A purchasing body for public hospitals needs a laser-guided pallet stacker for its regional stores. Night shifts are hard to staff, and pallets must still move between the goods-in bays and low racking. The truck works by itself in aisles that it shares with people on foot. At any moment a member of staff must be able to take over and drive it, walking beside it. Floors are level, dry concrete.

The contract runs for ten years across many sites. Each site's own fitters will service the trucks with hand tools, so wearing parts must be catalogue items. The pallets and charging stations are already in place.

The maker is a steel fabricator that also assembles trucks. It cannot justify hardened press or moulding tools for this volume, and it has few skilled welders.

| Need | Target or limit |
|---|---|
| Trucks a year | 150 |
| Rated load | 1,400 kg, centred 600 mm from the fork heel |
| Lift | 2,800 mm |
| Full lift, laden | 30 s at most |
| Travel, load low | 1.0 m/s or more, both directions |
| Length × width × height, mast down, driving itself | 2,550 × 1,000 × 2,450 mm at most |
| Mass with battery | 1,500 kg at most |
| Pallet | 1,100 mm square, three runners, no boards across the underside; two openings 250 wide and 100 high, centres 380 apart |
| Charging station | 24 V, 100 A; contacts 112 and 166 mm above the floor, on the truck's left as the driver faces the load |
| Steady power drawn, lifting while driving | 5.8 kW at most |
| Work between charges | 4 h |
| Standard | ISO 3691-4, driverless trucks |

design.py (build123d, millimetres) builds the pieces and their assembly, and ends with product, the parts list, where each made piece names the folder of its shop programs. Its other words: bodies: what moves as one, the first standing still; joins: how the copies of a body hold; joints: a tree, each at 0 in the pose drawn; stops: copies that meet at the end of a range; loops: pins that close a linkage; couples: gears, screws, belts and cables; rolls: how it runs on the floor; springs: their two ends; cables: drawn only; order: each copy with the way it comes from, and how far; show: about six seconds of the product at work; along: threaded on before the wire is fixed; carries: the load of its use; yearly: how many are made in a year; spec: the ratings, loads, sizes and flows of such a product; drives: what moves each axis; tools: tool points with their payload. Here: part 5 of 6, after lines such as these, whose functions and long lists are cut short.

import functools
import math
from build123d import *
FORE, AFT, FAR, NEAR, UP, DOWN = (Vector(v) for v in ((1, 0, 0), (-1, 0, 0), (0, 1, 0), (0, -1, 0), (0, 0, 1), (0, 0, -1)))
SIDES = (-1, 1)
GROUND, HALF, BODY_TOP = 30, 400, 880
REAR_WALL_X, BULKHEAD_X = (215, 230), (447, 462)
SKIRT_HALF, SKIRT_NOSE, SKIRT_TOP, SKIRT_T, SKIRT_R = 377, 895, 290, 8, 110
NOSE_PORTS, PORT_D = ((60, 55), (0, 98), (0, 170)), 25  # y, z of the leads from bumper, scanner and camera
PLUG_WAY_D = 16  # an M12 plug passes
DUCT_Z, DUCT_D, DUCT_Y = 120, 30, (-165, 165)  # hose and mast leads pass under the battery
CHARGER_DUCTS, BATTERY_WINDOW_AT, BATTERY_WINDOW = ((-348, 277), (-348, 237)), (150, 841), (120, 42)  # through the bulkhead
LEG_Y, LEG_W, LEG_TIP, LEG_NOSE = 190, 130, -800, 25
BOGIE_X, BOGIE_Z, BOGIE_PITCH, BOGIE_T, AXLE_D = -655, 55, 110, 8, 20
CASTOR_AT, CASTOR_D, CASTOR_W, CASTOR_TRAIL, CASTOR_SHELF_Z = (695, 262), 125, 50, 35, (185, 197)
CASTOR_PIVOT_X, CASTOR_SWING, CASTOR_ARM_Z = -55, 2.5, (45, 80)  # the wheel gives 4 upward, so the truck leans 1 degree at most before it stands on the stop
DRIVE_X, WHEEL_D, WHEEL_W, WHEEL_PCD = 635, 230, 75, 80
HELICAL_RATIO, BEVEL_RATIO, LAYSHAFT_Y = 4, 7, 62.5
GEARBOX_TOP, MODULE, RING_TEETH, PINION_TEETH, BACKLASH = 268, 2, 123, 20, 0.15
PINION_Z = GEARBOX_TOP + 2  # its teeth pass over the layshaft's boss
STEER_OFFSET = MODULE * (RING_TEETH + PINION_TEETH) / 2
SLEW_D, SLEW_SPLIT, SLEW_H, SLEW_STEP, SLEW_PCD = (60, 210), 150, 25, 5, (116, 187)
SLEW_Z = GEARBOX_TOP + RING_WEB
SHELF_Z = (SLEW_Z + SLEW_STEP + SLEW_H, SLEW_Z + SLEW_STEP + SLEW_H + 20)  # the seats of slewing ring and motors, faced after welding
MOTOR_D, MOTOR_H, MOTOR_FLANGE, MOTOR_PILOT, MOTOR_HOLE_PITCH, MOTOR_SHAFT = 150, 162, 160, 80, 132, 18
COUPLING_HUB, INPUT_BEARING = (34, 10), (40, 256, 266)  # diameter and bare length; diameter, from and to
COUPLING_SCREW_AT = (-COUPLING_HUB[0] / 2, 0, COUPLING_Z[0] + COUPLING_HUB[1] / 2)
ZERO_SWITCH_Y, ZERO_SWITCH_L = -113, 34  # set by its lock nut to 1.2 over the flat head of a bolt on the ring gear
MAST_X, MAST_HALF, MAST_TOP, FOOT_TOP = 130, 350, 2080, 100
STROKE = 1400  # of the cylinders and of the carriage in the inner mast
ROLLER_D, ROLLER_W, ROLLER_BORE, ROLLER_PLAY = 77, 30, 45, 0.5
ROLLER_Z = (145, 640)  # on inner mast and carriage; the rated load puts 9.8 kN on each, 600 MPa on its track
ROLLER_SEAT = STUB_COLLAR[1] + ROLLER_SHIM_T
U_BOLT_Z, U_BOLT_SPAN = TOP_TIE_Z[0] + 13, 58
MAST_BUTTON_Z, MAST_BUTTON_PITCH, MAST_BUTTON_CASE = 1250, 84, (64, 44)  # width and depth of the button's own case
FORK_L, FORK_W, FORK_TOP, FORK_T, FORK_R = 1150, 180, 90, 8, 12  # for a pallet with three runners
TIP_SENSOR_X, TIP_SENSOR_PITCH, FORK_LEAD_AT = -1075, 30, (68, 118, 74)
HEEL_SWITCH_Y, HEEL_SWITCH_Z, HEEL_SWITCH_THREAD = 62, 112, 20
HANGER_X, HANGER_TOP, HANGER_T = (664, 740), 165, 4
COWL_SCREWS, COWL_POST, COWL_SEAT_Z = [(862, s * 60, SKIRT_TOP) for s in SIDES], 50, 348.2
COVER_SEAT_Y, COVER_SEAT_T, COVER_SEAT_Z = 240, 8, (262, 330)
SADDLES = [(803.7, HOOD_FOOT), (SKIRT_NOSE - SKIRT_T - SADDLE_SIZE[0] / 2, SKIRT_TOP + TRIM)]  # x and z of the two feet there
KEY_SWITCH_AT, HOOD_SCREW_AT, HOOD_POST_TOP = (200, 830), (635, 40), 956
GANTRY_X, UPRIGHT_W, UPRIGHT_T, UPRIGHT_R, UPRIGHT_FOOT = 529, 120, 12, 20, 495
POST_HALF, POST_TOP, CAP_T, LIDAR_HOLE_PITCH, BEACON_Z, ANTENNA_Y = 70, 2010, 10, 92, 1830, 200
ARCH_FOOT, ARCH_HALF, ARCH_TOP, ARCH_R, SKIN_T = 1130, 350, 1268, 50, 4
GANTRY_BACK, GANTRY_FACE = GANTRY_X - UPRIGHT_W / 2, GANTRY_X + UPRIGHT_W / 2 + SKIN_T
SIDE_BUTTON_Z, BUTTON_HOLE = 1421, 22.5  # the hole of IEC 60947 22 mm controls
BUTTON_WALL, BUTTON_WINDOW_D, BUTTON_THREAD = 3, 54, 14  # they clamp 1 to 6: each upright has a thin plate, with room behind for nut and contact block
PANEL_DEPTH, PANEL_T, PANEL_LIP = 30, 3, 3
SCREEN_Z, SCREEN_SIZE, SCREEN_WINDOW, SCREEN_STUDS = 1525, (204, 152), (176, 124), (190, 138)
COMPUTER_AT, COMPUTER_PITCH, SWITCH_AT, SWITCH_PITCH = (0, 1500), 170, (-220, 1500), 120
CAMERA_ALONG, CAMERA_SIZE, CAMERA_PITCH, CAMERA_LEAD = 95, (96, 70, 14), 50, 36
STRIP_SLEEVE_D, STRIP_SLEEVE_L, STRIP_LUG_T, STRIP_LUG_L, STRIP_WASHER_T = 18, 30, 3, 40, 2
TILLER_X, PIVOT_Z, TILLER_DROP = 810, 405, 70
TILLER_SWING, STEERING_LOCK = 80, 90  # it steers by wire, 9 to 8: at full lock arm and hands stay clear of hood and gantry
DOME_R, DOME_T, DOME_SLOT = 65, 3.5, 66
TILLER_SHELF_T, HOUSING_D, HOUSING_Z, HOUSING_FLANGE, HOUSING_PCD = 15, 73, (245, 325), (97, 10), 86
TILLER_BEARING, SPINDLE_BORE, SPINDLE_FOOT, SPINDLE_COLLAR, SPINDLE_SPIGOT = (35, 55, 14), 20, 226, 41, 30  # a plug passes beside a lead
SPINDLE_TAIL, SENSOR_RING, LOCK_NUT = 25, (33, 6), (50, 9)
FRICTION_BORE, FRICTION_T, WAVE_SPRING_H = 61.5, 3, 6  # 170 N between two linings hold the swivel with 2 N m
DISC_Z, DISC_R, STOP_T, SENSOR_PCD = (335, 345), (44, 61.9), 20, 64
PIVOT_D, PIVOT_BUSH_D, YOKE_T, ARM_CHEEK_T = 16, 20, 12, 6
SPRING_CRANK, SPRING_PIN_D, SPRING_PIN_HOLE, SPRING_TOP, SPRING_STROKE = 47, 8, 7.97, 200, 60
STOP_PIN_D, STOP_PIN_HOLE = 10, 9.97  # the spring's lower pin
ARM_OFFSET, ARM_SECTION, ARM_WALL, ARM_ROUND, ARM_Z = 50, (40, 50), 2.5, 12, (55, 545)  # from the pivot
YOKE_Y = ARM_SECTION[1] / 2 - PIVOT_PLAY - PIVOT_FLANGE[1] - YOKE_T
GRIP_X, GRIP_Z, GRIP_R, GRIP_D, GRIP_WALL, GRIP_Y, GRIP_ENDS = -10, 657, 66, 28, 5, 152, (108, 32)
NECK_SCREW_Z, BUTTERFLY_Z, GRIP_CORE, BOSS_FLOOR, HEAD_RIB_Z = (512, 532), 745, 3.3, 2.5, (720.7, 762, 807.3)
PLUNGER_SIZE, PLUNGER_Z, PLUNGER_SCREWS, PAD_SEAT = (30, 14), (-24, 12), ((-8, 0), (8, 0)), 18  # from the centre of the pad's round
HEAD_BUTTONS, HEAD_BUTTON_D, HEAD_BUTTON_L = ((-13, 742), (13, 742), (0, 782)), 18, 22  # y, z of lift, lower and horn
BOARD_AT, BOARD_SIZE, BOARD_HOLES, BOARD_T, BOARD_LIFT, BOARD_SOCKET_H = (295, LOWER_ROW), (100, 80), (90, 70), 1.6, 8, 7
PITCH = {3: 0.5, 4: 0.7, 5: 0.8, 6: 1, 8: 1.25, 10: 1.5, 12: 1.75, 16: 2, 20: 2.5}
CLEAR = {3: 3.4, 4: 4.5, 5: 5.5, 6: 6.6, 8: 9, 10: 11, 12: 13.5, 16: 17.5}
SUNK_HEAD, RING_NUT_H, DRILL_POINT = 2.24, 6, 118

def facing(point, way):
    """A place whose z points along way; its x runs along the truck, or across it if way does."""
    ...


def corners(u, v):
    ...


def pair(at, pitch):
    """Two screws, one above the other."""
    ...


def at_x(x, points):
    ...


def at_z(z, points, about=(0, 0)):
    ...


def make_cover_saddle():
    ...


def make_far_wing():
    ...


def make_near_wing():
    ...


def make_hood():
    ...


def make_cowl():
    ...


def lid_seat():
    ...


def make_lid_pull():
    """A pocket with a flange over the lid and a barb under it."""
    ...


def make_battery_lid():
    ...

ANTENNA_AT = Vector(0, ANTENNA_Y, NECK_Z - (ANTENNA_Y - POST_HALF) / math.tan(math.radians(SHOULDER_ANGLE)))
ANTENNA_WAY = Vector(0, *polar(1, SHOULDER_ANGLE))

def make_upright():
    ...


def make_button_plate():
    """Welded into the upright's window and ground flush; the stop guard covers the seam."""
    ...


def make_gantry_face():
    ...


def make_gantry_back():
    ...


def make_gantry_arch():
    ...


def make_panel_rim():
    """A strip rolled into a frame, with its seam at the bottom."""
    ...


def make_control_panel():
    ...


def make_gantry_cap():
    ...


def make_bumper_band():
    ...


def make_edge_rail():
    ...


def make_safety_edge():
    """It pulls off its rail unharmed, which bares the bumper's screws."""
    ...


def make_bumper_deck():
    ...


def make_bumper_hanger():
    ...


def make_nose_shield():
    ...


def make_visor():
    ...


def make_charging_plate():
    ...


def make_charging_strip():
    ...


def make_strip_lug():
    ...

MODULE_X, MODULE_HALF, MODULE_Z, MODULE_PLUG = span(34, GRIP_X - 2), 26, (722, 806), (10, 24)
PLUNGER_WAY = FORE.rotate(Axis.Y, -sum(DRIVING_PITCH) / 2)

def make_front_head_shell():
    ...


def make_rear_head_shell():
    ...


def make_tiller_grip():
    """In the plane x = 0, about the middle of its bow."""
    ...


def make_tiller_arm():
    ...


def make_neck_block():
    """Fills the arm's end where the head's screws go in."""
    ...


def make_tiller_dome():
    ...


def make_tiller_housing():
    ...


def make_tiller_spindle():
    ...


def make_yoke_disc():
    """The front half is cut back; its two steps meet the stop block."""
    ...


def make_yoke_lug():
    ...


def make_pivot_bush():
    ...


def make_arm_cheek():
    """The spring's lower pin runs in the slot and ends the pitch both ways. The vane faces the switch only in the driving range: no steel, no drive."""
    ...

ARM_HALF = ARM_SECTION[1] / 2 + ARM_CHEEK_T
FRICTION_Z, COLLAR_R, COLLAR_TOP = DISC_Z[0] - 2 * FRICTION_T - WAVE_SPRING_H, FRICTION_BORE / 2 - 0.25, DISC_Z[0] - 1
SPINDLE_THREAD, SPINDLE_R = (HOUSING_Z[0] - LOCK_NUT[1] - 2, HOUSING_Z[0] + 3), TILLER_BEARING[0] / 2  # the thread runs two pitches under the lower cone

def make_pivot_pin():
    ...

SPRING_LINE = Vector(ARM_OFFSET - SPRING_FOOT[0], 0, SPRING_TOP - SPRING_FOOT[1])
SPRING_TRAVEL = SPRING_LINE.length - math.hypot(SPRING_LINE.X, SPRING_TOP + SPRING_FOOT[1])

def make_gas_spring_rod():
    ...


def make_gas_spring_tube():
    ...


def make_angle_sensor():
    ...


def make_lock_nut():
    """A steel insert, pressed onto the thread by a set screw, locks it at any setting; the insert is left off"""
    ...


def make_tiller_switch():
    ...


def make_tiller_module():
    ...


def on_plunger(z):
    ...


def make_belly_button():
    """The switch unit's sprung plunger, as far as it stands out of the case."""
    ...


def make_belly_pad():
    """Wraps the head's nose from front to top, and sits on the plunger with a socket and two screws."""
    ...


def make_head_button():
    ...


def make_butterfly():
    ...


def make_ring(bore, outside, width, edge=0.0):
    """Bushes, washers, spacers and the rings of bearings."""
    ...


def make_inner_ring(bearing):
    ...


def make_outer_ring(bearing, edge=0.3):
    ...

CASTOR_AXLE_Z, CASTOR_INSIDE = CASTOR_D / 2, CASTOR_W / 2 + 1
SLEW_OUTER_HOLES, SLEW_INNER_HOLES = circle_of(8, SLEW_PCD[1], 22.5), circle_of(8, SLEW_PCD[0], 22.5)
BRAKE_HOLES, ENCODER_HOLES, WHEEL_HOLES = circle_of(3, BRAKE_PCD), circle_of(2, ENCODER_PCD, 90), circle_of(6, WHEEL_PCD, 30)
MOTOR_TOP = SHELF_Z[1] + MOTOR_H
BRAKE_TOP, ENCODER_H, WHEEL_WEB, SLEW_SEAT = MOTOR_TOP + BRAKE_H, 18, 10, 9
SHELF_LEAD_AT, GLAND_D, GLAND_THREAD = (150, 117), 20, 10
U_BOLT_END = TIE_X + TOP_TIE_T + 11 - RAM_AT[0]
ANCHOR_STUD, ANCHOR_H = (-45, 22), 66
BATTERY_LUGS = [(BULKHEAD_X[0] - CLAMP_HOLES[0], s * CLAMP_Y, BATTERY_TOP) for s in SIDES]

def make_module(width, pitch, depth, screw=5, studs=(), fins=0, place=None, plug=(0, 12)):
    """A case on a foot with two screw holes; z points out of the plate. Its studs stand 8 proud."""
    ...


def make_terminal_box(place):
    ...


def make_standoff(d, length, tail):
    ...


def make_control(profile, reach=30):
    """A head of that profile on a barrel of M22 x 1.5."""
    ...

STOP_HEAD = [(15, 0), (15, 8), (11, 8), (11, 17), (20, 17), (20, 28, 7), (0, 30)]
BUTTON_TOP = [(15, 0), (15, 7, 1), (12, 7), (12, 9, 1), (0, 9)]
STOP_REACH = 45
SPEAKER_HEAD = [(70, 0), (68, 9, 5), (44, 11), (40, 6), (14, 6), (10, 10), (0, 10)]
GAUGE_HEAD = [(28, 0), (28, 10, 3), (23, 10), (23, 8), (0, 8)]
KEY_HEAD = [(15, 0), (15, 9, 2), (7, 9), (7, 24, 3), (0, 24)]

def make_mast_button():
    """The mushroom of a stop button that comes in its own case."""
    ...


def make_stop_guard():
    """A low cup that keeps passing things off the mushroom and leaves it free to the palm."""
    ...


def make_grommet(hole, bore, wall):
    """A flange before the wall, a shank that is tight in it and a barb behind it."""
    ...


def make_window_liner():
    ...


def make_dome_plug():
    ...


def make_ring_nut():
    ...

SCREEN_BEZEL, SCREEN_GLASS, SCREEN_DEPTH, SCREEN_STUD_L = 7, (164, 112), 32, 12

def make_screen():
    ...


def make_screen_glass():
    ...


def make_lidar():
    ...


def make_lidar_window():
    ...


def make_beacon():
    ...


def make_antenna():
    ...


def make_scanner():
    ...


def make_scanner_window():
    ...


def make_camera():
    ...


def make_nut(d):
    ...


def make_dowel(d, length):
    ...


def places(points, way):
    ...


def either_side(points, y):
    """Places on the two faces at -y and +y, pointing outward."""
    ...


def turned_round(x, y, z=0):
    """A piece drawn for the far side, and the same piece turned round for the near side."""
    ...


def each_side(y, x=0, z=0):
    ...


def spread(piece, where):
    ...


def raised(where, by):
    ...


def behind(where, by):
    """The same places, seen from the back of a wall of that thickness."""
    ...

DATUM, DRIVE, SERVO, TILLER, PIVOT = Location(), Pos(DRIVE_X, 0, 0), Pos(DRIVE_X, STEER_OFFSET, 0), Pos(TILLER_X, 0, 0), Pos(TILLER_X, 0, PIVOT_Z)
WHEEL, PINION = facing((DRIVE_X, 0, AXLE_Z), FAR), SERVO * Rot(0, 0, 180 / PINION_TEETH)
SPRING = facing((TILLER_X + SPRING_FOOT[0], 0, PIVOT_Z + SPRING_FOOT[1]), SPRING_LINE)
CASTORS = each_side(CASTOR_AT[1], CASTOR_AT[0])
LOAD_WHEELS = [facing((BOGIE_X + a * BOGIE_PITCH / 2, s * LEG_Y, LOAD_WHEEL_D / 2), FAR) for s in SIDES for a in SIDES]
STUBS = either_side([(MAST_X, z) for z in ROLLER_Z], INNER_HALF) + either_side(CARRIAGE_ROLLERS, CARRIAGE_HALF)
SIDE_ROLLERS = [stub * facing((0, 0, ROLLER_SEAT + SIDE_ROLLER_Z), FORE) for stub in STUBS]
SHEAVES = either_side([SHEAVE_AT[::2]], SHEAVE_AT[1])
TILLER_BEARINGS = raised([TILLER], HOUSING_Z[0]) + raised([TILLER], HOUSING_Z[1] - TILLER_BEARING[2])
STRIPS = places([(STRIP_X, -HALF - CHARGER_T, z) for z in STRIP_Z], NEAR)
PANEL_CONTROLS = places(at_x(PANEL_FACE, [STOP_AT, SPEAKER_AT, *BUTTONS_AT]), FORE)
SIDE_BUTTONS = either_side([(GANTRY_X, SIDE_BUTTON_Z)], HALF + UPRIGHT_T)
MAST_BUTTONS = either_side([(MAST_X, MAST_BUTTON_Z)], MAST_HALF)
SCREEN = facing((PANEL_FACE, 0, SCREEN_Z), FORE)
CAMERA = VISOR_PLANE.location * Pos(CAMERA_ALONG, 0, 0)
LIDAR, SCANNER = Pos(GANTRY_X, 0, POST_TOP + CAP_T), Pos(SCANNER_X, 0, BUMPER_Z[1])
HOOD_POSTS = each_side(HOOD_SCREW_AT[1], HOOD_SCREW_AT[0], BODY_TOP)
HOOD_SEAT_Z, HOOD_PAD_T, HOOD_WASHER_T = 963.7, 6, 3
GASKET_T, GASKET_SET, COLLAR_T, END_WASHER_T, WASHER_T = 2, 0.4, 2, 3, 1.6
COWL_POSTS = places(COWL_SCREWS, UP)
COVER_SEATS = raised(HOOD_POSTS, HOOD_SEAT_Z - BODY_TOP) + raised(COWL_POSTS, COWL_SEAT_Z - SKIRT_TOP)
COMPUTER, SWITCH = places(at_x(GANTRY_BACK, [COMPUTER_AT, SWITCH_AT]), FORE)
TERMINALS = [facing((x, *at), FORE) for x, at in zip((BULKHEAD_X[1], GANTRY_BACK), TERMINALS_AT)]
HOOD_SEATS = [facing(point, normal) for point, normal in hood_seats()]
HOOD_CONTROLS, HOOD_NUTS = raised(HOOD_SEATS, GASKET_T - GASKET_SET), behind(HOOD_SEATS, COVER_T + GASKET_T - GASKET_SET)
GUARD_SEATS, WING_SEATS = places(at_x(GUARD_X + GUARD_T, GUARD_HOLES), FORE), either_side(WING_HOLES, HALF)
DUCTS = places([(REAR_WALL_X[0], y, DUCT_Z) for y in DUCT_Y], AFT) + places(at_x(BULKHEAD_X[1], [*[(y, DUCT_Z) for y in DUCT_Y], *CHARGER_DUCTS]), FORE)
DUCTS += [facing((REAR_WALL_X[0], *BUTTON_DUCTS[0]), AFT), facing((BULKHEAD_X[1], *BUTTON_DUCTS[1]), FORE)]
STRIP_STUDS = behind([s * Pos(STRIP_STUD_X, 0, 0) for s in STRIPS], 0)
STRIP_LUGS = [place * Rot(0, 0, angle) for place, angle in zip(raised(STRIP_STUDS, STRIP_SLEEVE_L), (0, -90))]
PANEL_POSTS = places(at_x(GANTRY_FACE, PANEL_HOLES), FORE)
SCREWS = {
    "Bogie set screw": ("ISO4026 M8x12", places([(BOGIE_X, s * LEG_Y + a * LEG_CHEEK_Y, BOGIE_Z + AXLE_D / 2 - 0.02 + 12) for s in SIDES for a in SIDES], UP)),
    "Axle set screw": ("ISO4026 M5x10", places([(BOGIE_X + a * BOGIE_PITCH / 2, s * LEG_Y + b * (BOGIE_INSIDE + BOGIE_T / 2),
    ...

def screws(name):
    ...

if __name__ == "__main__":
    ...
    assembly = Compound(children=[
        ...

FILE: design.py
        *spread(make_grommet(DUCT_D, 24, BULKHEAD_X[1] - BULKHEAD_X[0]), DUCTS),  # Duct grommet
        facing((BULKHEAD_X[1], *BATTERY_WINDOW_AT), FORE) * make_window_liner(),  # Window liner-1

        DATUM * make_hood(),  # Hood-1
        DATUM * make_cowl(),  # Cowl-1
        *spread(make_cover_saddle(), [place for x, z in SADDLES for place in each_side(COVER_SEAT_Y, x, z)]),  # Cover saddle
        *spread(make_standoff(6, COWL_POST, 10), COWL_POSTS),  # Cowl standoff
        *spread(make_ring(6.5, 20, HOOD_PAD_T), raised(HOOD_POSTS, HOOD_POST_TOP - BODY_TOP) + raised(COWL_POSTS, COWL_POST)),  # Hood pad
        *spread(make_ring(6.2, 14, HOOD_WASHER_T), COVER_SEATS),  # Hood washer
        HOOD_CONTROLS[0] * make_control(GAUGE_HEAD),  # Battery gauge-1
        HOOD_CONTROLS[1] * make_control(KEY_HEAD),  # Key switch-1
        *spread(make_ring(22.2, 30, GASKET_T), raised(HOOD_CONTROLS + HOOD_NUTS, -GASKET_T)),  # Control gasket
        DATUM * make_near_wing(),  # Near wing-1
        DATUM * make_far_wing(),  # Far wing-1
        *spread(make_ring(8.4, 16, WASHER_T), WING_SEATS),  # Wing washer
        DATUM * make_battery_lid(),  # Battery lid-1
        lid_seat() * make_lid_pull(),  # Lid pull-1

        *spread(make_upright(), turned_round(GANTRY_X, 0)),  # Upright
        *spread(make_button_plate(), raised(SIDE_BUTTONS, -BUTTON_WALL)),  # Button plate
        DATUM * make_gantry_back(),  # Gantry back-1
        DATUM * make_gantry_arch(),  # Gantry arch-1
        DATUM * make_gantry_face(),  # Gantry face-1
        DATUM * make_panel_rim(),  # Panel rim-1
        Pos(GANTRY_X, 0, POST_TOP) * make_gantry_cap(),  # Gantry cap-1
        *spread(make_standoff(4, PANEL_DEPTH, 5), PANEL_POSTS),  # Panel standoff
        DATUM * make_control_panel(),  # Control panel-1
        SCREEN * make_screen(),  # Screen-1
        SCREEN * make_screen_glass(),  # Screen glass-1

        *spread(make_nut(4), behind([SCREEN * Pos(u, v, 0) for u, v in corners(*SCREEN_STUDS)], PANEL_T)),  # Screen nut
        PANEL_CONTROLS[0] * make_ring(BUTTON_HOLE, 60, COLLAR_T),  # Stop collar-1
        PANEL_CONTROLS[0] * Pos(0, 0, COLLAR_T) * make_control(STOP_HEAD, STOP_REACH),  # Stop button-1
        PANEL_CONTROLS[1] * make_control(SPEAKER_HEAD),  # Speaker-1
        *spread(make_control(BUTTON_TOP), PANEL_CONTROLS[2:]),  # Push button
        *spread(make_stop_guard(), SIDE_BUTTONS),  # Stop guard
        *spread(make_control(STOP_HEAD, STOP_REACH), raised(SIDE_BUTTONS, COLLAR_T)),  # Side button
        *spread(make_module(MAST_BUTTON_CASE[0], MAST_BUTTON_PITCH, MAST_BUTTON_CASE[1], 4), MAST_BUTTONS),  # Mast button case
        *spread(make_mast_button(), raised(MAST_BUTTONS, MAST_BUTTON_CASE[1])),  # Mast button
        *spread(make_ring_nut(), behind(PANEL_CONTROLS, PANEL_T) + behind(SIDE_BUTTONS, BUTTON_WALL) + HOOD_NUTS),  # Ring nut
        COMPUTER * make_module(220, COMPUTER_PITCH, 62, 4, fins=12, place=COMPUTER),  # Navigation computer-1
        SWITCH * make_module(50, SWITCH_PITCH, 50, 4, place=SWITCH),  # Ethernet switch-1
        TERMINALS[0] * make_terminal_box(TERMINALS[0]),  # Lower terminal box-1
        TERMINALS[1] * make_terminal_box(TERMINALS[1]),  # Upper terminal box-1
        LIDAR * make_lidar(),  # Lidar-1
        LIDAR * make_lidar_window(),  # Lidar window-1
        facing((GANTRY_FACE, 0, BEACON_Z), FORE) * make_beacon(),  # Beacon-1
        *spread(make_antenna(), [u * facing(ANTENNA_AT, ANTENNA_WAY) for u in turned_round(GANTRY_X, 0)]),  # Antenna

        DATUM * make_bumper_band(),  # Bumper band-1
        DATUM * make_bumper_deck(),  # Bumper deck-1
        *spread(make_bumper_hanger(), each_side(HALF + HANGER_T / 2)),  # Bumper hanger
        DATUM * make_edge_rail(),  # Edge rail-1
        DATUM * make_safety_edge(),  # Safety edge-1
        DATUM * make_nose_shield(),  # Nose shield-1
        DATUM * make_visor(),  # Visor-1
        CAMERA * make_camera(),  # Obstacle camera-1
        SCANNER * make_scanner(),  # Safety scanner-1
        SCANNER * make_scanner_window(),  # Scanner window-1
        facing((SKIRT_NOSE, *NOSE_PORTS[0]), FORE) * make_grommet(PORT_D, PLUG_WAY_D, SKIRT_T),  # Skirt grommet-1
        *spread(make_grommet(PORT_D, PLUG_WAY_D, SKIN_T), places(at_x(SKIRT_NOSE + SKIN_T, NOSE_PORTS[1:]), FORE)),  # Shield grommet
        DATUM * make_charging_plate(),  # Charging plate-1
        *spread(make_charging_strip(), STRIPS),  # Charging strip
        *spread(make_ring(8.4, STRIP_SLEEVE_D, STRIP_SLEEVE_L), STRIP_STUDS),  # Strip sleeve
        *spread(make_ring(8.4, 18, STRIP_WASHER_T), raised(STRIP_LUGS, STRIP_LUG_T)),  # Strip washer
        *spread(make_nut(8), raised(STRIP_LUGS, STRIP_LUG_T + STRIP_WASHER_T)),  # Strip nut
        *spread(make_strip_lug(), STRIP_LUGS),  # Strip lug

        TILLER * make_tiller_housing(),  # Tiller housing-1
        *spread(make_inner_ring(TILLER_BEARING), TILLER_BEARINGS),  # Tiller bearing inner
        *spread(make_outer_ring(TILLER_BEARING), TILLER_BEARINGS),  # Tiller bearing outer
        *spread(make_ring(FRICTION_BORE, HOUSING_D, FRICTION_T), [TILLER * Pos(0, 0, z) for z in (FRICTION_Z, DISC_Z[0] - FRICTION_T)]),  # Friction washer
        TILLER * Pos(0, 0, FRICTION_Z + FRICTION_T) * make_ring(FRICTION_BORE + 0.5, HOUSING_D - 1, WAVE_SPRING_H),  # Wave spring-1
        TILLER * make_tiller_spindle(),  # Tiller spindle-1
        facing((TILLER_X, 0, HOUSING_Z[0]), DOWN) * make_lock_nut(),  # Lock nut-1
        TILLER * make_angle_sensor(),  # Angle sensor-1
        TILLER * Pos(0, 0, SPINDLE_FOOT) * make_ring(SPINDLE_TAIL + 0.06, *SENSOR_RING),  # Angle sensor ring-1
        TILLER * make_yoke_disc(),  # Yoke disc-1
        *spread(make_yoke_lug(), each_side(YOKE_Y + YOKE_T / 2, TILLER_X, PIVOT_Z)),  # Yoke lug
        *spread(make_pivot_bush(), either_side([(TILLER_X, PIVOT_Z)], YOKE_Y + YOKE_T)),  # Pivot bush
        TILLER * make_tiller_switch(),  # Tiller switch-1
        PIVOT * make_tiller_dome(),  # Tiller dome-1
        *spread(make_dome_plug(), either_side([(TILLER_X, PIVOT_Z)], DOME_R)),  # Dome plug
        PIVOT * Pos(ARM_OFFSET, 0, 0) * make_tiller_arm(),  # Tiller arm-1
        PIVOT * Pos(ARM_OFFSET, 0, 0) * make_neck_block(),  # Neck block-1
        *spread(make_arm_cheek(), each_side(ARM_HALF - ARM_CHEEK_T / 2, TILLER_X, PIVOT_Z)),  # Arm cheek
        PIVOT * facing((0, -ARM_HALF, 0), NEAR) * make_pivot_pin(),  # Pivot pin-1
        PIVOT * facing((0, ARM_HALF, 0), FAR) * make_ring(CLEAR[6], 22, END_WASHER_T),  # Pivot washer-1
        SPRING * make_gas_spring_rod(),  # Gas spring rod-1
        SPRING * make_gas_spring_tube(),  # Gas spring tube-1
        SPRING * facing((0, -30, 0), FAR) * make_dowel(STOP_PIN_D, 60),  # Lower spring pin-1
        PIVOT * facing((ARM_OFFSET, -ARM_SECTION[1] / 2, SPRING_TOP), FAR) * make_dowel(SPRING_PIN_D, ARM_SECTION[1]),  # Upper spring pin-1
        PIVOT * make_front_head_shell(),  # Front head shell-1
        PIVOT * make_rear_head_shell(),  # Rear head shell-1
        PIVOT * make_tiller_module(),  # Tiller module-1
        PIVOT * make_belly_button(),  # Belly button-1
        PIVOT * make_belly_pad(),  # Belly pad-1
        *spread(make_head_button(), [PIVOT * place for place in places(at_x(MODULE_X[0], HEAD_BUTTONS), AFT)]),  # Head button
        *spread(make_butterfly(), either_side([(TILLER_X + GRIP_X, PIVOT_Z + BUTTERFLY_Z)], 57)),  # Butterfly
        *spread(make_tiller_grip(), turned_round(TILLER_X + GRIP_X, 0, PIVOT_Z + GRIP_Z + GRIP_R)),  # Tiller grip

        *screws("Bogie set screw"),  # Bogie set screw
        *screws("Axle set screw"),  # Axle set screw
        *screws("Castor bolt"),  # Castor bolt
        *screws("Wheel bolt"),  # Wheel bolt
        *screws("Slewing screw"),  # Slewing screw
        *screws("Coupling screw"),  # Coupling screw
        *screws("Zero flag"),  # Zero flag
        *screws("Shelf screw"),  # Shelf screw
        *screws("Bracket bolt"),  # Bracket bolt
        *screws("Motor screw"),  # Motor screw
        *screws("Servo screw"),  # Servo screw
        *screws("Brake screw"),  # Brake screw
        *screws("Encoder screw"),  # Encoder screw
        *screws("Pinion screw"),  # Pinion screw
        *screws("Foot bolt"),  # Foot bolt
        *screws("Tie screw"),  # Tie screw
        *screws("Rod screw"),  # Rod screw
        *screws("Shelf bolt"),  # Shelf bolt
        *screws("Sheave screw"),  # Sheave screw
        *screws("Guard screw"),  # Guard screw
        *screws("Mast switch screw"),  # Mast switch screw
        *screws("Mast button screw"),  # Mast button screw
        *screws("Magnet screw"),  # Magnet screw
        *screws("Height encoder screw"),  # Height encoder screw
        *screws("Junction screw"),  # Junction screw
        *screws("Tip sensor screw"),  # Tip sensor screw
        *screws("Pump screw"),  # Pump screw
        *screws("Plate screw"),  # Plate screw
        *screws("Module screw"),  # Module screw
        *screws("Pump module screw"),  # Pump module screw
        *screws("Board screw"),  # Board screw
        *screws("Battery screw"),  # Battery screw
        *screws("Gantry screw"),  # Gantry screw
        *screws("Wing screw"),  # Wing screw
        *screws("Hanger screw"),  # Hanger screw
        *screws("Band screw"),  # Band screw
        *screws("Rail screw"),  # Rail screw
        *screws("Shield screw"),  # Shield screw
        *screws("Visor screw"),  # Visor screw
        *screws("Camera screw"),  # Camera screw
        *screws("Scanner screw"),  # Scanner screw
        *screws("Charger screw"),  # Charger screw
        *screws("Strip screw"),  # Strip screw
        *screws("Strip stud"),  # Strip stud
        *screws("Hood screw"),  # Hood screw
        *screws("Panel screw"),  # Panel screw
        *screws("Computer screw"),  # Computer screw
        *screws("Terminal screw"),  # Terminal screw
        *screws("Beacon screw"),  # Beacon screw
        *screws("Lidar screw"),  # Lidar screw
        *screws("Housing screw"),  # Housing screw
        *screws("Angle sensor screw"),  # Angle sensor screw
        *screws("Tiller switch screw"),  # Tiller switch screw
        *screws("Dome screw"),  # Dome screw
        *screws("Pivot screw"),  # Pivot screw
        *screws("Pad screw"),  # Pad screw
        *screws("Neck screw"),  # Neck screw
        *screws("Grip screw"),  # Grip screw
    ])


# The product

def copies(name, count, first=1):
    return [f"{name}-{k}" for k in range(first, first + count)]


def one(*names):
    return [f"{name}-1" for name in names]


def all_of(*names):
    return [copy for name in names for copy in copies(name, len(SCREWS[name][1]))]


def made(material, finish, *names, **more):
    return {name: {"folder": name.lower().replace(" ", "_"), "material": material, "finish": finish, **more} for name in names}


def bought(what, finish, grams=None, threads=None, **more):
    return {"bought": what, "finish": finish, **({"grams": grams} if grams else {}), **({"threads": threads} if threads else {}), **more}


def thread(d, starts, way, length, male=False, pitch=None):
    return [{"male": male, "d": d, "pitch": pitch or PITCH[d], "from": Vector(p), "to": Vector(p) + way * length} for p in starts]


def barrel(length):
    return thread(12, [(0, 0, 0)], DOWN, length, True, 1)


ORANGE, BLACK, RED, STEEL, DARK = "#e8542a paint", "#2c2d31 paint", "#d94540 paint", "zinc steel", "black plastic"
S235, S355 = "mild steel S235", "structural steel S355"
M22 = thread(22, [(0, 0, 0)], DOWN, BUTTON_THREAD, True, 1.5)
GEARBOX = "helical-bevel wheel gearbox 28:1 with tapered rollers, lip seal and oil"
MOTOR = "AC traction motor 24 V 1.5 kW, 5 N m at 3000 rpm"
BRAKE = "spring-applied brake 24 V 30 W, 16 N m, with varistor"
SERVO_UNIT = "steering servo 24 V 400 W with two-channel absolute encoder and planetary gearbox 35:1"
SLEWING = "sealed four-point slewing bearing 60 x 210 x 30"
CYLINDER = "hydraulic cylinder 40/30 x 1400, 16 MPa, with hose-burst valve"
POWER_UNIT = "hydraulic power unit 24 V 3 kW, 8.3 l/min, relief 15 MPa, proportional lowering valve, holding valve, pressure sensor"
CASTOR = "sprung swivel castor 125 x 50, polyurethane, with swing arm and two coil springs of 137 N/mm, 78 free"
DRIVE_WHEEL = "drive wheel 230 x 75, polyurethane on steel"
MAST_ROLLER = "sealed combined mast roller bearing 45 x 77 x 30, cylindrical rollers, C0 55 kN, with side roller"
SHEAVE_RACE, TILLER_RACE = "double-row ball bearing 3305 2RS", "tapered roller bearing 32907, greased"
GAS_SPRING, TILLER_UNIT = "gas spring 8/18, 60 stroke, 500 N", "tiller switch unit 24 V, CAN, M8 socket, with belly switch of 6 travel, throttle, lift, lower and horn"
EMERGENCY_STOP = "emergency stop button 22 mm, for panels of 1 to 6, two contacts 24 V 6 A"
MAST_STOP = "emergency stop button in its own case, two contacts 24 V 6 A, two cable entries"
ANGLE_SENSOR = "hollow-shaft angle sensor 24 V, two channels"
SCREEN_UNIT, LIDAR_UNIT, SCANNER_UNIT = "7 inch touch screen 24 V 8 W", "navigation lidar 24 V 15 W, 360 degrees", "safety laser scanner 24 V 4 W, 180 degrees to 3 m"

PIECES = {
    **made(S235, ORANGE, "Rear wall", "Battery floor", "Bulkhead", "Near side plate", "Far side plate", "Near top rail", "Far top rail", "Skirt",
           "Castor shelf", "Tiller shelf",
           "Deck rib", "Hood bar", "Hood post", "Wing lug", "Wing block", "Cover seat"),
    **made(S355, ORANGE, "Base beam", "Leg", "Leg tail", "Stop block"),
    **made(S355, BLACK, "Bracket back", "Bracket shelf", "Bracket gusset", "Mast foot", "Near outer channel", "Far outer channel", "Tie block", "Mid tie",
           "Mast cheek", "Top tie", "Anchor shelf",
           "Inner channel", "Mast head", "Inner tie", "Sheave lug", "Roller stub", "Carriage plate", "Carriage runner", "Carriage tie", "Anchor bar", "Fork",
           "Heel bar", "Heel rib", "Fork nose", "Fork stiffener", "Yoke disc", "Yoke lug"),
    **made(S355, BLACK, "Tiller spindle", threads=thread(2 * SPINDLE_R, [(0, 0, SPINDLE_THREAD[0])], UP, SPINDLE_THREAD[1] - SPINDLE_THREAD[0], True, 1.5)),
    **made(S235, BLACK, "Upright", "Gantry back", "Gantry arch", "Gantry face", "Panel rim", "Gantry cap", "Bumper band", "Bumper deck", "Bumper hanger",
           "Nose shield", "Button plate"),
    **made(S235, "#77787c paint", "Visor"),
    **made(S235, RED, "Tiller arm", "Arm cheek", "Neck block"),
    **made(S235, STEEL, "Battery clamp"),
    **made(S355, STEEL, "Bogie plate"),
    **made("steel C45", "blackened steel", "Wheel axle", "Axle spacer", "Bogie pin", "Sheave", "Sheave pin", "Sheave spacer", "Pivot pin", "Tiller housing"),
    **made("alloy steel 42CrMo4", "blackened steel", "Ring gear", "Steering pinion"),
    **made("aluminium 6061-T6", "aluminium", "Guard spacer", "Controller plate"),
    **made("aluminium 5052-H32", "#dc5558 paint", "Control panel"),
    **made("aluminium 6061-T4", BLACK, "Tiller grip"),
    **made("PC", "clear", "Mast guard"),
    **made("ABS", "#7b7982 plastic", "Hood", "Cowl"),
    **made("ABS", "#55595c plastic", "Battery lid"),
    **made("ABS", "#e8542a plastic", "Near wing", "Far wing"),
    **made("PC-ABS", "#d94540 plastic", "Front head shell", "Rear head shell"),
    **made("PC-ABS", "#3a393b plastic", "Tiller dome"),
    **made("PA12", RED, "Belly pad"),
    **made("acetal (POM)", DARK, "Charging plate"),
    **made("brass C360", "brass", "Charging strip"),

    "Bogie bush": bought("wrapped plain bearing bush ISO 3547 20x23x10, steel-backed, lined with acetal on bronze, greased", "steel"),
    "Pivot bush": bought("flanged sintered bronze bush 16x20x12, flange 24x2", "bronze", material="sintered bronze"),
    "Load wheel": bought("load wheel 85 x 70, polyurethane on steel", "#b5442c plastic", 1100),
    "Wheel bearing inner": {"bought": "BEARING 6204"},
    "Wheel bearing outer": {"bought": "BEARING 6204"},
    "Tiller bearing inner": bought(TILLER_RACE, "steel"),
    "Tiller bearing outer": bought(TILLER_RACE, "steel"),
    "Axle washer": bought("support washer 20x28x3", STEEL),
    "Bogie shim": bought("shim ring DIN 988 20x28x1.5", "steel"),
    "Castor mount": bought(CASTOR, STEEL, 1650),
    "Castor fork": bought(CASTOR, STEEL, 1700),
    "Castor arm": bought(CASTOR, STEEL, 800),
    "Castor spring": bought(CASTOR, "blackened steel", 230),
    "Castor wheel": bought(CASTOR, "#b5442c plastic", 1700),
    "Gearbox housing": bought(GEARBOX, "#44484f paint", 17000, thread(8, at_z(GEARBOX_TOP, SLEW_OUTER_HOLES), DOWN, 13)),
    "Gearbox input": bought(GEARBOX, "steel", 220),
    "Motor coupling": bought("steel curved-tooth coupling 48 x 42, keyed bores 18, 50 N m, for 0.4 offset and 1 degree", "blackened steel", 420,
                             thread(5, [COUPLING_SCREW_AT], FORE, (COUPLING_HUB[0] - MOTOR_SHAFT) / 2)),
    "Gearbox layshaft": bought(GEARBOX, "steel", 900),
    "Gearbox output": bought(GEARBOX, "steel", 3600, thread(10, at_z(0, WHEEL_HOLES), UP, 13.5)),
    "Drive rim": bought(DRIVE_WHEEL, "#44484f paint", 4300),
    "Drive tyre": bought(DRIVE_WHEEL, "#b5442c plastic", 1300),
    "Slewing outer": bought(SLEWING, "steel", 3000),
    "Slewing inner": bought(SLEWING, "steel", 3000, thread(8, at_z(SHELF_Z[0], SLEW_INNER_HOLES), DOWN, 20)),
    "Traction stator": bought(MOTOR, "aluminium", 11000, thread(5, at_z(MOTOR_TOP, BRAKE_HOLES), DOWN, 14)),
    "Traction rotor": bought(MOTOR, "steel", 4800),
    "Brake magnet": bought(BRAKE, STEEL, 2800, thread(4, at_z(BRAKE_TOP, ENCODER_HOLES), DOWN, 10)),
    "Brake disc": bought(BRAKE, "dark grey plastic", 250),
    "Motor encoder": bought("magnetic incremental safety encoder 5 V, two separate channels", DARK, 120),
    "Steering motor": bought(SERVO_UNIT, BLACK, 3300),
    "Steering output": bought(SERVO_UNIT, "steel", 380, thread(5, [(0, 0, PINION_Z + 0.5)], UP, 16)),
    "Pinion washer": bought("shaft end washer 5.5x24x3", STEEL),
    "Zero switch": bought("flush inductive sensor M12 24 V, range 2, with lock nut", "nickel", 30, barrel(ZERO_SWITCH_L)),
    "Cylinder barrel": bought(CYLINDER, BLACK, 11800),
    "Cylinder rod": bought(CYLINDER, "chrome", 10900, thread(12, [(0, 0, MAST_TOP)], DOWN, 26)),
    "U bolt": bought("U bolt M8 for 50 mm tube", STEEL, None, thread(8, [(U_BOLT_END, s * U_BOLT_SPAN / 2, 0) for s in SIDES], AFT, 30, True)),
    "U bolt nut": {"bought": "ISO7040 M8"},
    "Cable gland": bought("split cable gland M20x1.5 for a lead of 5 with its plug on", DARK, 12,
                          thread(GLAND_D, [(0, 0, 0)], DOWN, GLAND_THREAD, True, 1.5)),
    "Roller shim": bought("shim ring DIN 988 45x55x0.5", "steel"),
    "Roller inner": bought(MAST_ROLLER, "steel"),
    "Roller outer": bought(MAST_ROLLER, "steel"),
    "Side roller": bought(MAST_ROLLER, "steel"),
    "Mast washer": bought("heavy washer DIN 7349 13x30x6", STEEL),
    "Sheave bearing inner": bought(SHEAVE_RACE, "steel"),
    "Sheave bearing outer": bought(SHEAVE_RACE, "steel"),
    "Sheave washer": bought("shaft end washer 9x32x3", STEEL),
    "Chain anchor": bought("leaf chain anchor M16 with pin, for BL444", STEEL, None,
                           thread(16, [(0, 0, ANCHOR_STUD[0])], UP, ANCHOR_STUD[1] - ANCHOR_STUD[0], True)),
    "Anchor nut": {"bought": "ISO4032 M16"},
    "Guard washer": bought("large washer ISO 7093 6.4x18x1.6", STEEL),
    "Mast switch": bought("coded magnetic limit sensor 24 V, sure to 8 mm", "yellow plastic", 50),
    "Travel switch": bought("flush inductive safety sensor 24 V, two channels, range 8, on only while it faces steel", "yellow plastic", 70),
    "Mast magnet": bought("coded actuator for the limit sensors, 90 x 25 x 6", "yellow plastic", 30),
    "Height encoder": bought("draw-wire encoder 3 m 24 V, CAN", "aluminium", 700),
    "Wire end": bought("draw-wire end fitting M5", "stainless steel", None, thread(5, [(0, 0, 0)], DOWN, 8, True)),
    "Tip sensor": bought("photoelectric sensor 24 V", "light grey plastic", 60,
                         thread(4, [(s * TIP_SENSOR_PITCH / 2, 0, FORK_TOP - FORK_T) for s in SIDES], DOWN, 11)),
    "Heel switch": bought("plunger sensor M12 24 V", "nickel", 90, barrel(HEEL_SWITCH_THREAD)),
    "Junction box": bought("four-port sensor distributor 24 V", "light grey plastic", 180),
    "Pump block": bought(POWER_UNIT, "aluminium", 6000),
    "Pump motor": bought(POWER_UNIT, BLACK, 14500),
    "Oil tank": bought(POWER_UNIT, "white plastic", 5500),
    "Lowering valve": bought(POWER_UNIT, DARK, 450),
    "Holding valve": bought(POWER_UNIT, DARK, 450),
    "Load sensor": bought(POWER_UNIT, "stainless steel", 60),
    "Pump controller": bought("DC pump controller 24 V 250 A, CAN, with a current-regulated output for a proportional valve", DARK, 1000),
    "Pump fuse": bought("fuse 160 A in its holder", DARK, 150),
    "Battery": bought("lithium traction battery 24 V 270 Ah, 300 A, with protection and thermistor, in a weighted steel tray", "#3d4450 paint", 220000,
                      thread(8, BATTERY_LUGS, DOWN, 16)),
    "Traction controller": bought("AC motor controller 24 V 250 A with key input, precharge, brake and contactor outputs", DARK, 1700),
    "Contactor": bought("sealed contactor 24 V 400 A, breaks 2000 A, with mirror contact", DARK, 650),
    "Control fuses": bought("two-way fuse block 24 V with fuses of 10 A and 40 A", DARK, 70),
    "Fuse holder": bought("fuse 300 A in its holder", DARK, 150),
    "Battery plug": bought("battery connector 24 V 350 A, 500 A for a minute, keyed", "red plastic", 550),
    "Safety controller": bought("two-channel safety controller 24 V 6 W with speed monitoring and 2 A outputs", "yellow plastic", 500),
    "Horn": bought("horn 24 V 12 W", DARK, 150),
    "Steering drive": bought("servo drive 24 V 60 A peak, CAN", "aluminium", 600),
    "Converter": bought("isolated converter 24 V to 24 V 200 W, fused", "aluminium", 550),
    "Board standoff": bought("hexagon standoff M3x8, male and female", "brass", None,
                             thread(3, [(0, 0, 0)], DOWN, 5, True) + thread(3, [(0, 0, BOARD_LIFT)], DOWN, 6)),
    **made("FR4", "green", "Output board"),
    "Cowl standoff": bought("hexagon standoff M6x50, male and female", STEEL, None,
                            thread(6, [(0, 0, 0)], DOWN, 10, True) + thread(6, [(0, 0, COWL_POST)], DOWN, 15)),
    "Cover saddle": bought("rubber U-channel 8 x 12 for a 3 sheet, 16 long", "black rubber", material="rubber EPDM"),
    "Hood pad": bought("rubber washer 6.5x20x6", "black rubber", material="rubber EPDM"),
    "Hood washer": bought("rubber washer 6.2x14x3", "black rubber", material="rubber EPDM"),
    "Wing washer": {"bought": "ISO7089 M8", "finish": "blackened steel"},
    "Shield grommet": bought("rubber grommet 16 for a 25 hole in a 4 wall", "black rubber", material="rubber EPDM"),
    "Skirt grommet": bought("rubber grommet 16 for a 25 hole in an 8 wall", "black rubber", material="rubber EPDM"),
    "Duct grommet": bought("rubber grommet 24 for a 30 hole in a 15 wall", "black rubber", material="rubber EPDM"),
    "Window liner": bought("rubber edge trim for a 15 wall, 300 long", "black rubber", material="rubber EPDM"),
    "Dome plug": bought("rubber blanking plug for a 25 hole", "#3a393b rubber", material="rubber EPDM"),
    "Lid pull": bought("rubber pocket pull for a 110 x 50 window", "#55595c rubber", material="rubber EPDM"),
    "Control gasket": bought("rubber washer 22x30x2", "black rubber", material="rubber EPDM"),
    "Battery gauge": bought("battery gauge 24 V, CAN", "#55595c plastic", 80, M22),
    "Key switch": bought("key switch 24 V 10 A", DARK, 70, M22),
    "Panel standoff": bought("hexagon standoff M4x30, male and female", STEEL, None,
                             thread(4, [(0, 0, 0)], DOWN, 5, True) + thread(4, [(0, 0, PANEL_DEPTH)], DOWN, 10)),
    "Screen": bought(SCREEN_UNIT, "dark grey plastic", 600, thread(4, at_z(0, corners(*SCREEN_STUDS)), DOWN, SCREEN_STUD_L, True)),
    "Screen glass": bought(SCREEN_UNIT, "#dfeef2 plastic", 90),
    "Screen nut": {"bought": "ISO4032 M4"},
    "Stop collar": bought("emergency stop collar 60 mm", "yellow plastic", 8),
    "Stop button": bought(EMERGENCY_STOP, "red plastic", 70, M22),
    "Speaker": bought("voice speaker 24 V 10 W, 22 mm stem", "white plastic", 260, M22),
    "Push button": bought("lit push button 22 mm 24 V", "chrome", 40, M22),
    "Side button": bought(EMERGENCY_STOP, "red plastic", 70, M22),
    "Mast button case": bought(MAST_STOP, "yellow plastic", 150),
    "Mast button": bought(MAST_STOP, "red plastic", 40),
    "Stop guard": bought("guard ring 62 for a 22 mm emergency stop", "aluminium", 60),
    "Ring nut": bought("panel nut M22x1.5", "nickel", 8, thread(22, [(0, 0, 0)], UP, RING_NUT_H, pitch=1.5)),
    "Navigation computer": bought("fanless navigation computer 24 V 45 W with Wi-Fi", "aluminium", 2400),
    "Ethernet switch": bought("Ethernet switch, five ports 24 V 3 W", "#3d4450 paint", 300),
    "Lower terminal box": bought("terminal box 24 V with 14 keyed M12 and trunk sockets", "light grey plastic", 450),
    "Upper terminal box": bought("terminal box 24 V with 11 keyed M12 and trunk sockets", "light grey plastic", 450),
    "Lidar": bought(LIDAR_UNIT, "#2f78b8 paint", 1700),
    "Lidar window": bought(LIDAR_UNIT, DARK, 400),
    "Beacon": bought("warning beacon 24 V 3 W", "#f09a1a plastic", 110),
    "Antenna": bought("Wi-Fi antenna M12", DARK, 45, barrel(UPRIGHT_T)),
    "Safety edge": bought("clip-on rubber safety edge 44 x 40 with contact strip, 24 V", "#5e5e5f rubber", 2400, material="rubber EPDM"),
    "Edge rail": bought("T-rail 25 x 6 for the safety edge, sold bent and drilled", "aluminium", material="aluminium 6063-T6"),
    "Obstacle camera": bought("3D obstacle camera 24 V 5 W", "white plastic", 180, thread(4, at_z(0, pair((0, 0), CAMERA_PITCH)), UP, 9)),
    "Safety scanner": bought(SCANNER_UNIT, DARK, 520),
    "Scanner window": bought(SCANNER_UNIT, DARK, 150),
    "Strip sleeve": bought("busbar spacer sleeve 8.4x18x30", "copper", material="copper"),
    "Strip washer": bought("conical spring washer DIN 6796 8.4x18x2", STEEL),
    "Strip nut": {"bought": "ISO4032 M8"},
    "Strip lug": bought("tube cable lug 35 mm2 for M8", "nickel", material="copper"),
    "Lower spring pin": bought("hardened dowel pin ISO 8734 10x60", "steel"),
    "Upper spring pin": {"bought": "ISO2338 8x50"},
    "Lock nut": bought("shaft nut KMK7, M35x1.5, with integral lock", "steel", None, thread(2 * SPINDLE_R, [(0, 0, 0)], UP, LOCK_NUT[1], pitch=1.5)),
    "Friction washer": bought("friction lining washer 61.5x73x3", "dark grey plastic", 8),
    "Wave spring": bought("crest-to-crest wave spring 62x72 with shim ends, 12 free, 170 N at 6", "stainless steel", 20),
    "Angle sensor": bought(ANGLE_SENSOR, DARK, 110),
    "Angle sensor ring": bought(ANGLE_SENSOR, "steel", 14),
    "Tiller switch": bought("flush inductive safety sensor 24 V, two channels, side face, range 4, on only while it faces steel", "yellow plastic", 15),
    "Pivot washer": bought("shaft end washer 6.6x22x3", STEEL),
    "Gas spring rod": bought(GAS_SPRING, "chrome", 70),
    "Gas spring tube": bought(GAS_SPRING, BLACK, 110),
    "Tiller module": bought(TILLER_UNIT, DARK, 220),
    "Belly button": bought(TILLER_UNIT, DARK, 15, thread(4, on_plunger(PLUNGER_Z[1]), -PLUNGER_WAY, 12)),
    "Head button": bought(TILLER_UNIT, "dark grey plastic", 6),
    "Butterfly": bought(TILLER_UNIT, "dark grey plastic", 15),
    **{name: {"bought": size, "finish": "blackened steel" if name in ("Wing screw", "Hood screw", "Bogie set screw") else STEEL} for name,
       (size, _) in SCREWS.items()},
}

WHEEL_NAMES = [f"load wheel {k}" for k in range(1, 5)]
BODIES = {
    "chassis": one("Base beam"),
    "steering head": one("Gearbox housing", "Ring gear", "Slewing outer") + all_of("Slewing screw", "Zero flag"),
    "drive wheel": one("Gearbox output", "Drive rim", "Drive tyre") + all_of("Wheel bolt"),
    "layshaft": one("Gearbox layshaft"),
    "rotor": one("Traction rotor", "Motor coupling", "Coupling screw", "Gearbox input", "Brake disc"),
    "pinion": one("Steering output", "Steering pinion", "Pinion washer", "Pinion screw"),
    "inner mast": one("Mast head", "Inner tie", "Mast magnet") + all_of("Magnet screw")
    + [c for n in ("Inner channel", "Cylinder rod", "Sheave bearing inner", "Sheave pin", "Sheave washer") for c in copies(n, 2)]
    + [c for n in ("Sheave lug", "Sheave spacer", "Roller stub", "Roller shim", "Roller inner") for c in copies(n, 4)] + all_of("Rod screw", "Sheave screw"),
    "carriage": one("Heel bar", "Carriage plate", "Carriage tie", "Anchor bar", "Junction box", "Wire end") + [c
        for n in ("Carriage runner", "Heel rib", "Fork", "Fork nose", "Tip sensor", "Heel switch", "Chain anchor", "Anchor nut") for c in copies(n, 2)]
    + copies("Anchor nut", 2, 5) + copies("Fork stiffener", 4) + [c for n in ("Roller stub", "Roller shim", "Roller inner")
        for c in copies(n, 4, 5)] + all_of("Junction screw", "Tip sensor screw"),
    **{f"sheave {k}": [f"Sheave-{k}", f"Sheave bearing outer-{k}"] for k in (1, 2)},
    **{f"roller {k}": [f"Roller outer-{k}"] for k in range(1, 9)},
    **{f"side roller {k}": [f"Side roller-{k}"] for k in range(1, 9)},
    **{f"bogie {k + 1}": [c for n in ("Bogie plate", "Bogie bush", "Bogie shim", "Wheel axle", "Axle spacer") for c in copies(n, 2, 2 * k + 1)] + copies("Wheel bearing inner",
        4, 4 * k + 1) + copies("Axle washer", 4, 4 * k + 1) + copies("Axle set screw", 4, 4 * k + 1) for k in range(2)},
    **{name: [f"Load wheel-{k + 1}", *copies("Wheel bearing outer", 2, 2 * k + 1)] for k, name in enumerate(WHEEL_NAMES)},
    **{f"castor {k}": [f"Castor fork-{k}", *copies("Castor spring", 2, 2 * k - 1)] for k in (1, 2)},
    **{f"castor arm {k}": [f"Castor arm-{k}"] for k in (1, 2)},
    **{f"castor wheel {k}": [f"Castor wheel-{k}"] for k in (1, 2)},
    "yoke": one("Tiller spindle", "Lock nut", "Angle sensor ring", "Yoke disc", "Tiller switch", "Tiller dome", "Lower spring pin", "Wave spring")
    + [c for n in ("Yoke lug", "Pivot bush", "Tiller bearing inner", "Dome plug", "Friction washer") for c in copies(n, 2)]
    + all_of("Tiller switch screw", "Dome screw"),
    "tiller": one("Tiller arm", "Neck block", "Pivot pin", "Pivot washer", "Upper spring pin", "Front head shell", "Rear head shell", "Tiller module",
                  "Belly button", "Belly pad")
    + copies("Arm cheek", 2) + copies("Butterfly", 2) + copies("Head button", 3) + copies("Tiller grip", 2)
    + all_of("Pivot screw", "Pad screw", "Neck screw", "Grip screw"),
    "spring rod": one("Gas spring rod"),
    "spring tube": one("Gas spring tube"),
}


def joined(how, first, *others):
    return [[first, other, how] for other in others]


def in_pairs(how, firsts, seconds):
    return [[a, b, how] for a, b in zip(firsts, seconds)]


def twice(names):
    return [name for name in names for _ in range(2)]


SIDE_PLATES, OUTER_CHANNELS = one("Near side plate", "Far side plate"), one("Near outer channel", "Far outer channel")
# Welds are MAG fillets, TIG on the tiller and the button plates. Legs, base beam, leg tails, and all that meets the heel bar, are bevelled and welded through;
# the toes at the fork heels are ground, and the noses' seams ground flush; the bevels are left off
# Steel threads are locked with medium threadlocker, which has no piece of its own
JOINS = [
    *joined("weld", "Base beam-1", *copies("Leg", 2), "Rear wall-1"),
    *joined("weld", "Rear wall-1", "Battery floor-1", *SIDE_PLATES, *copies("Leg tail", 2)),
    *joined("weld", "Bulkhead-1", "Battery floor-1", "Skirt-1", *SIDE_PLATES, *copies("Castor shelf", 2), *copies("Leg tail", 2)),
    *joined("weld", "Skirt-1", "Tiller shelf-1", *copies("Castor shelf", 2), *copies("Wing block", 2), *copies("Deck rib", 2), *copies("Cover seat", 2)),
    *joined("weld", "Tiller shelf-1", "Stop block-1"),
    *joined("weld", "Hood bar-1", *SIDE_PLATES, *copies("Hood post", 2)),
    *in_pairs("weld", SIDE_PLATES * 2, one("Near top rail", "Far top rail") + copies("Wing lug", 2)),
    *joined("weld", "Bracket back-1", "Bracket shelf-1", *copies("Bracket gusset", 2)),
    *joined("weld", "Bracket shelf-1", *copies("Bracket gusset", 2)),
    *joined("weld", "Mast foot-1", *OUTER_CHANNELS),
    *in_pairs("weld", OUTER_CHANNELS * 2, copies("Tie block", 2) + copies("Mast cheek", 2)),
    *joined("weld", "Mid tie-1", *copies("Tie block", 2)),
    *joined("weld", "Top tie-1", *copies("Mast cheek", 2)),
    *joined("weld", "Mast head-1", *copies("Inner channel", 2), *copies("Sheave lug", 4)),
    *joined("weld", "Inner tie-1", *copies("Inner channel", 2)),
    *in_pairs("weld", twice(copies("Inner channel", 2) + copies("Carriage runner", 2)), copies("Roller stub", 8)),
    *joined("weld", "Heel bar-1", "Carriage plate-1", *copies("Carriage runner", 2), *copies("Heel rib", 2), *copies("Fork", 2), *copies("Fork stiffener", 4)),
    *joined("weld", "Carriage plate-1", *copies("Carriage runner", 2), *copies("Heel rib", 2), "Anchor bar-1"),
    *in_pairs("weld", copies("Fork", 2), copies("Fork nose", 2)),
    *joined("weld", "Carriage tie-1", *copies("Carriage runner", 2)),
    *joined("weld", "Anchor bar-1", *copies("Carriage runner", 2)),
    *in_pairs("weld", twice(copies("Fork", 2)), copies("Fork stiffener", 4)),
    *[j for upright in copies("Upright", 2) for j in joined("weld", upright, *one("Gantry back", "Gantry face", "Gantry cap"))],
    *joined("weld", "Gantry arch-1", *one("Gantry back", "Gantry face")),
    *in_pairs("weld", copies("Upright", 2), copies("Button plate", 2)),
    *joined("weld", "Panel rim-1", "Gantry face-1"),
    *joined("weld", "Bumper band-1", "Bumper deck-1", *copies("Bumper hanger", 2)),
    *joined("weld", "Yoke disc-1", "Tiller spindle-1", *copies("Yoke lug", 2)),
    *joined("weld", "Tiller arm-1", "Neck block-1", *copies("Arm cheek", 2)),
    *in_pairs("press", copies("Bogie plate", 4), copies("Bogie bush", 4)),
    *in_pairs("press", twice(copies("Load wheel", 4)), copies("Wheel bearing outer", 8)),
    *in_pairs("press", copies("Roller stub", 8), copies("Roller inner", 8)),
    *in_pairs("press", copies("Sheave", 2), copies("Sheave bearing outer", 2)),
    *joined("press", "Tiller housing-1", *copies("Tiller bearing outer", 2)),
    *joined("press", "Tiller spindle-1", "Tiller bearing inner-2"),
    *in_pairs("press", copies("Yoke lug", 2), copies("Pivot bush", 2)),
    *joined("press", "Lower spring pin-1", *copies("Yoke lug", 2)),
    *joined("press", "Upper spring pin-1", "Tiller arm-1"),
    *joined("press", "Tiller dome-1", *copies("Dome plug", 2)),
    *joined("press", "Rear wall-1", *copies("Duct grommet", 2), "Duct grommet-7"),
    *joined("press", "Bulkhead-1", "Window liner-1", *copies("Duct grommet", 4, 3), "Duct grommet-8"),
    *joined("press", "Skirt-1", "Skirt grommet-1"),
    *joined("press", "Nose shield-1", *copies("Shield grommet", 2)),
    *joined("snap", "Lid pull-1", "Battery lid-1"),
    *joined("snap", "Safety edge-1", "Edge rail-1"),
    *joined("glue", "Angle sensor ring-1", "Tiller spindle-1"),  # the magnet ring, with retaining compound

    *in_pairs("glue", copies("Cover seat", 2) * 2, copies("Cover saddle", 4)),
    *joined("rests", "Battery lid-1", "Rear wall-1", "Bulkhead-1", "Hood bar-1"),
]


def hinge(name, on, moves, at, axis, **more):
    return {"name": name, "type": "hinge", "on": on, "moves": moves, "at": at, "axis": axis, **more}


def slide(name, on, moves, at, axis, travel):
    return {"name": name, "type": "slide", "on": on, "moves": moves, "at": at, "axis": axis, "range": travel}


JOINTS = [
    # The steering has no stops: its range is the controller's
    hinge("steering", "chassis", "steering head", (DRIVE_X, 0, SLEW_Z + SLEW_H / 2), UP, range=[-STEERING_LOCK, STEERING_LOCK]),
    hinge("traction", "steering head", "drive wheel", WHEEL.position, FAR),
    slide("lift", "chassis", "inner mast", (MAST_X, 0, ROLLER_Z[1]), UP, [0, STROKE]),
    slide("forks", "inner mast", "carriage", (MAST_X, 0, ROLLER_Z[1]), UP, [0, STROKE]),
    # The gas spring, not the hand, raises the tiller again; its swivel is read only in hand mode
    hinge("tiller swivel", "chassis", "yoke", (TILLER_X, 0, SKIRT_TOP), UP, range=[-TILLER_SWING, TILLER_SWING],
          holds_by=one("Friction washer", "Tiller housing")),
    hinge("tiller pitch", "yoke", "tiller", PIVOT.position, FAR, range=[0, TILLER_DROP], holds_by="hand"),
    hinge("spring eye", "yoke", "spring rod", SPRING.position, FAR),
    slide("spring stroke", "spring rod", "spring tube", SPRING.position + SPRING_LINE / 2, SPRING_LINE.normalized(), [-round(SPRING_TRAVEL + 0.05, 1), 0]),
    hinge("layshaft", "steering head", "layshaft", (DRIVE_X, LAYSHAFT_Y, 220), UP),
    hinge("rotor", "chassis", "rotor", (DRIVE_X, 0, SHELF_Z[1] + MOTOR_H / 2), UP),
    hinge("pinion", "chassis", "pinion", (DRIVE_X, STEER_OFFSET, SHELF_Z[1]), UP),
    *[hinge(f"sheave {k}", "inner mast", f"sheave {k}", place.position, FAR) for k, place in enumerate(SHEAVES, 1)],
    *[hinge(f"roller {k}", "inner mast" if k < 5 else "carriage", f"roller {k}", place.position, FAR) for k,
      place in enumerate(raised(STUBS, ROLLER_SEAT + ROLLER_W / 2), 1)],
    *[hinge(f"side roller {k}", "inner mast" if k < 5 else "carriage", f"side roller {k}", place.position, FORE) for k, place in enumerate(SIDE_ROLLERS, 1)],
    # A bogie rocks only a few degrees, as far as the floor lets it
    *[hinge(f"bogie {k}", "chassis", f"bogie {k}", (BOGIE_X, s * LEG_Y, BOGIE_Z), FAR, holds_by="load") for k, s in enumerate(SIDES, 1)],
    *[hinge(name, f"bogie {k // 2 + 1}", name, LOAD_WHEELS[k].position, FAR) for k, name in enumerate(WHEEL_NAMES)],
    # The castors give way against their springs, so the drive wheel keeps at least 4 of this end's 9 kN
    *[hinge(f"castor {k}", "chassis", f"castor {k}", place.position + UP * 158, UP) for k, place in enumerate(CASTORS, 1)],
    *[hinge(f"castor arm {k}", f"castor {k}", f"castor arm {k}", place.position + Vector(CASTOR_PIVOT_X, 0, CASTOR_AXLE_Z), NEAR, range=[0, CASTOR_SWING])
      for k, place in enumerate(CASTORS, 1)],
    *[hinge(f"castor wheel {k}", f"castor arm {k}", f"castor wheel {k}", place.position + Vector(CASTOR_TRAIL, 0, CASTOR_D / 2), FAR) for k,
      place in enumerate(CASTORS, 1)],
]

COUPLES = [
    {"follows": "pinion", "drive": "steering", "ratio": -RING_TEETH / PINION_TEETH, "between": one("Steering pinion", "Ring gear")},
    {"follows": "layshaft", "drive": "traction", "ratio": BEVEL_RATIO, "between": one("Gearbox layshaft", "Gearbox output"), "unit": True},
    {"follows": "rotor", "drive": "layshaft", "ratio": -HELICAL_RATIO, "between": one("Gearbox input", "Gearbox layshaft"), "unit": True},
    {"follows": "forks", "drive": "lift", "ratio": 1, "cable": True},
]


def put(names, way=UP, travel=100, **more):
    return {"put": [names] if isinstance(names, str) else names, "from": way, "travel": travel, **more}


def apart(names, travel, way=FAR):
    """The near copy from the near side, the far copy from the far side."""
    return [put(name, way * s, travel) for name, s in zip(names, SIDES)]


def group(name, first, *steps):
    return {"group": name, "steps": [{"put": [first] if isinstance(first, str) else first}, *steps]}


def fasten(name, further=5):
    """One step for each way that the screws of a set go in."""
    size, where = SCREWS[name]
    ways = {}
    for k, place in enumerate(where, 1):
        ways.setdefault(tuple(round(v, 4) for v in Plane(place).z_dir), []).append(f"{name}-{k}")
    return [put(names, way, float(size.rpartition("x")[2]) + further) for way, names in ways.items()]


def bearing(name, k):
    return [f"{name} inner-{k}", f"{name} outer-{k}"]


def bogie_steps(k):
    wheels = plates = (2 * k - 1, 2 * k)
    return [
        *[group(f"wheel {w}", f"Wheel axle-{w}", put(f"Axle spacer-{w}", FAR), put(f"Load wheel-{w}", FAR), put(bearing("Wheel bearing", 2 * w - 1), NEAR, 40),
                put(bearing("Wheel bearing", 2 * w), FAR, 40),
                *apart(copies("Axle washer", 2, 2 * w - 1), 20)) for w in wheels],
        *[group(f"plate {n}", f"Bogie plate-{n}", put(f"Bogie bush-{n}", FAR, 15)) for n in plates],
        group(f"bogie {k}", f"@plate {plates[0]}", *[put(f"@wheel {w}", FAR, 20) for w in wheels], put(f"@plate {plates[1]}", FAR, 20),
              put(copies("Axle set screw", 4, 4 * k - 3), DOWN, 15)),
        put(f"@bogie {k}", UP, 90), put(copies("Bogie shim", 2, plates[0]), UP, 50), put(f"Bogie pin-{k}", FAR * SIDES[k - 1], LEG_W + 10),
    ]


def sheave_steps(k):
    out = FAR * SIDES[k - 1]
    return [group(f"sheave {k}", f"Sheave-{k}", put(bearing("Sheave bearing", k), -out, 40), put(f"Sheave spacer-{2 * k - 1}", -out, 15),
                  put(f"Sheave spacer-{2 * k}", out, 15))]


def roller_steps(first):
    return [put(names, FAR * SIDES[(k - first) // 2], 30) for k in range(first, first + 4)
            for names in (f"Roller shim-{k}", [*bearing("Roller", k), f"Side roller-{k}"])]


def control_steps(control, k):
    way = Plane(HOOD_SEATS[k - 1]).z_dir
    return [put(f"Control gasket-{k}", way, 20), put(control, way, 45), put(f"Control gasket-{k + 2}", -way, 35), put(f"Ring nut-{k + 7}", -way, 35)]


ORDER = [
    # Chassis weldment
    {"put": ["Base beam-1"]}, put(copies("Leg", 2), AFT), put("Rear wall-1", FORE), put(copies("Leg tail", 2), FORE), put("Battery floor-1", FORE),
    put("Bulkhead-1", FORE),
    put(copies("Castor shelf", 2), FORE), put("Skirt-1", FORE, 450), put("Tiller shelf-1"), put("Stop block-1"), put(copies("Deck rib", 2), FORE),
    put(copies("Cover seat", 2)),
    *apart(copies("Wing block", 2), 40), *apart(SIDE_PLATES, 40),
    put(one("Near top rail", "Far top rail")), put(copies("Wing lug", 2), FORE), put("Hood bar-1", FORE), put(copies("Hood post", 2)),
    # Wheels
    *bogie_steps(1), *bogie_steps(2), *fasten("Bogie set screw"),
    *[put([f"Castor {part}-{k}" for part in ("mount", "fork", "arm", "wheel")] + copies("Castor spring", 2, 2 * k - 1), DOWN, 170) for k in (1, 2)],
    *fasten("Castor bolt", 150),
    # Drive unit
    group("drive bracket", "Bracket back-1", put("Bracket shelf-1", FORE), put(copies("Bracket gusset", 2), UP, 200)),
    group("drive", one("Gearbox housing", "Gearbox input", "Gearbox layshaft", "Gearbox output"), put(one("Drive rim", "Drive tyre"), NEAR),
          *fasten("Wheel bolt"), put("Motor coupling-1", UP, 40), *fasten("Coupling screw"), put("Ring gear-1", UP, 60), *fasten("Zero flag"),
          put(one("Slewing outer", "Slewing inner"), UP, 50), *fasten("Slewing screw"), put("@drive bracket", UP, 50),
          *fasten("Shelf screw"), put("Zero switch-1", UP, 40)),
    {"put": ["@drive"], "path": [[2, 0, 0], [0, 0, 345], [500, 0, 0]]}, *fasten("Bracket bolt"),
    put(one("Traction stator", "Traction rotor"), UP, 120), *fasten("Motor screw", 250), put(one("Brake magnet", "Brake disc"), UP, 60), *fasten("Brake screw"),
    put("Motor encoder-1", UP, 30), *fasten("Encoder screw"),
    group("steering", one("Steering motor", "Steering output"), put("Steering pinion-1", DOWN, 40), put("Pinion washer-1", DOWN, 20), *fasten("Pinion screw")),
    put("@steering", UP, 120), *fasten("Servo screw", 250),
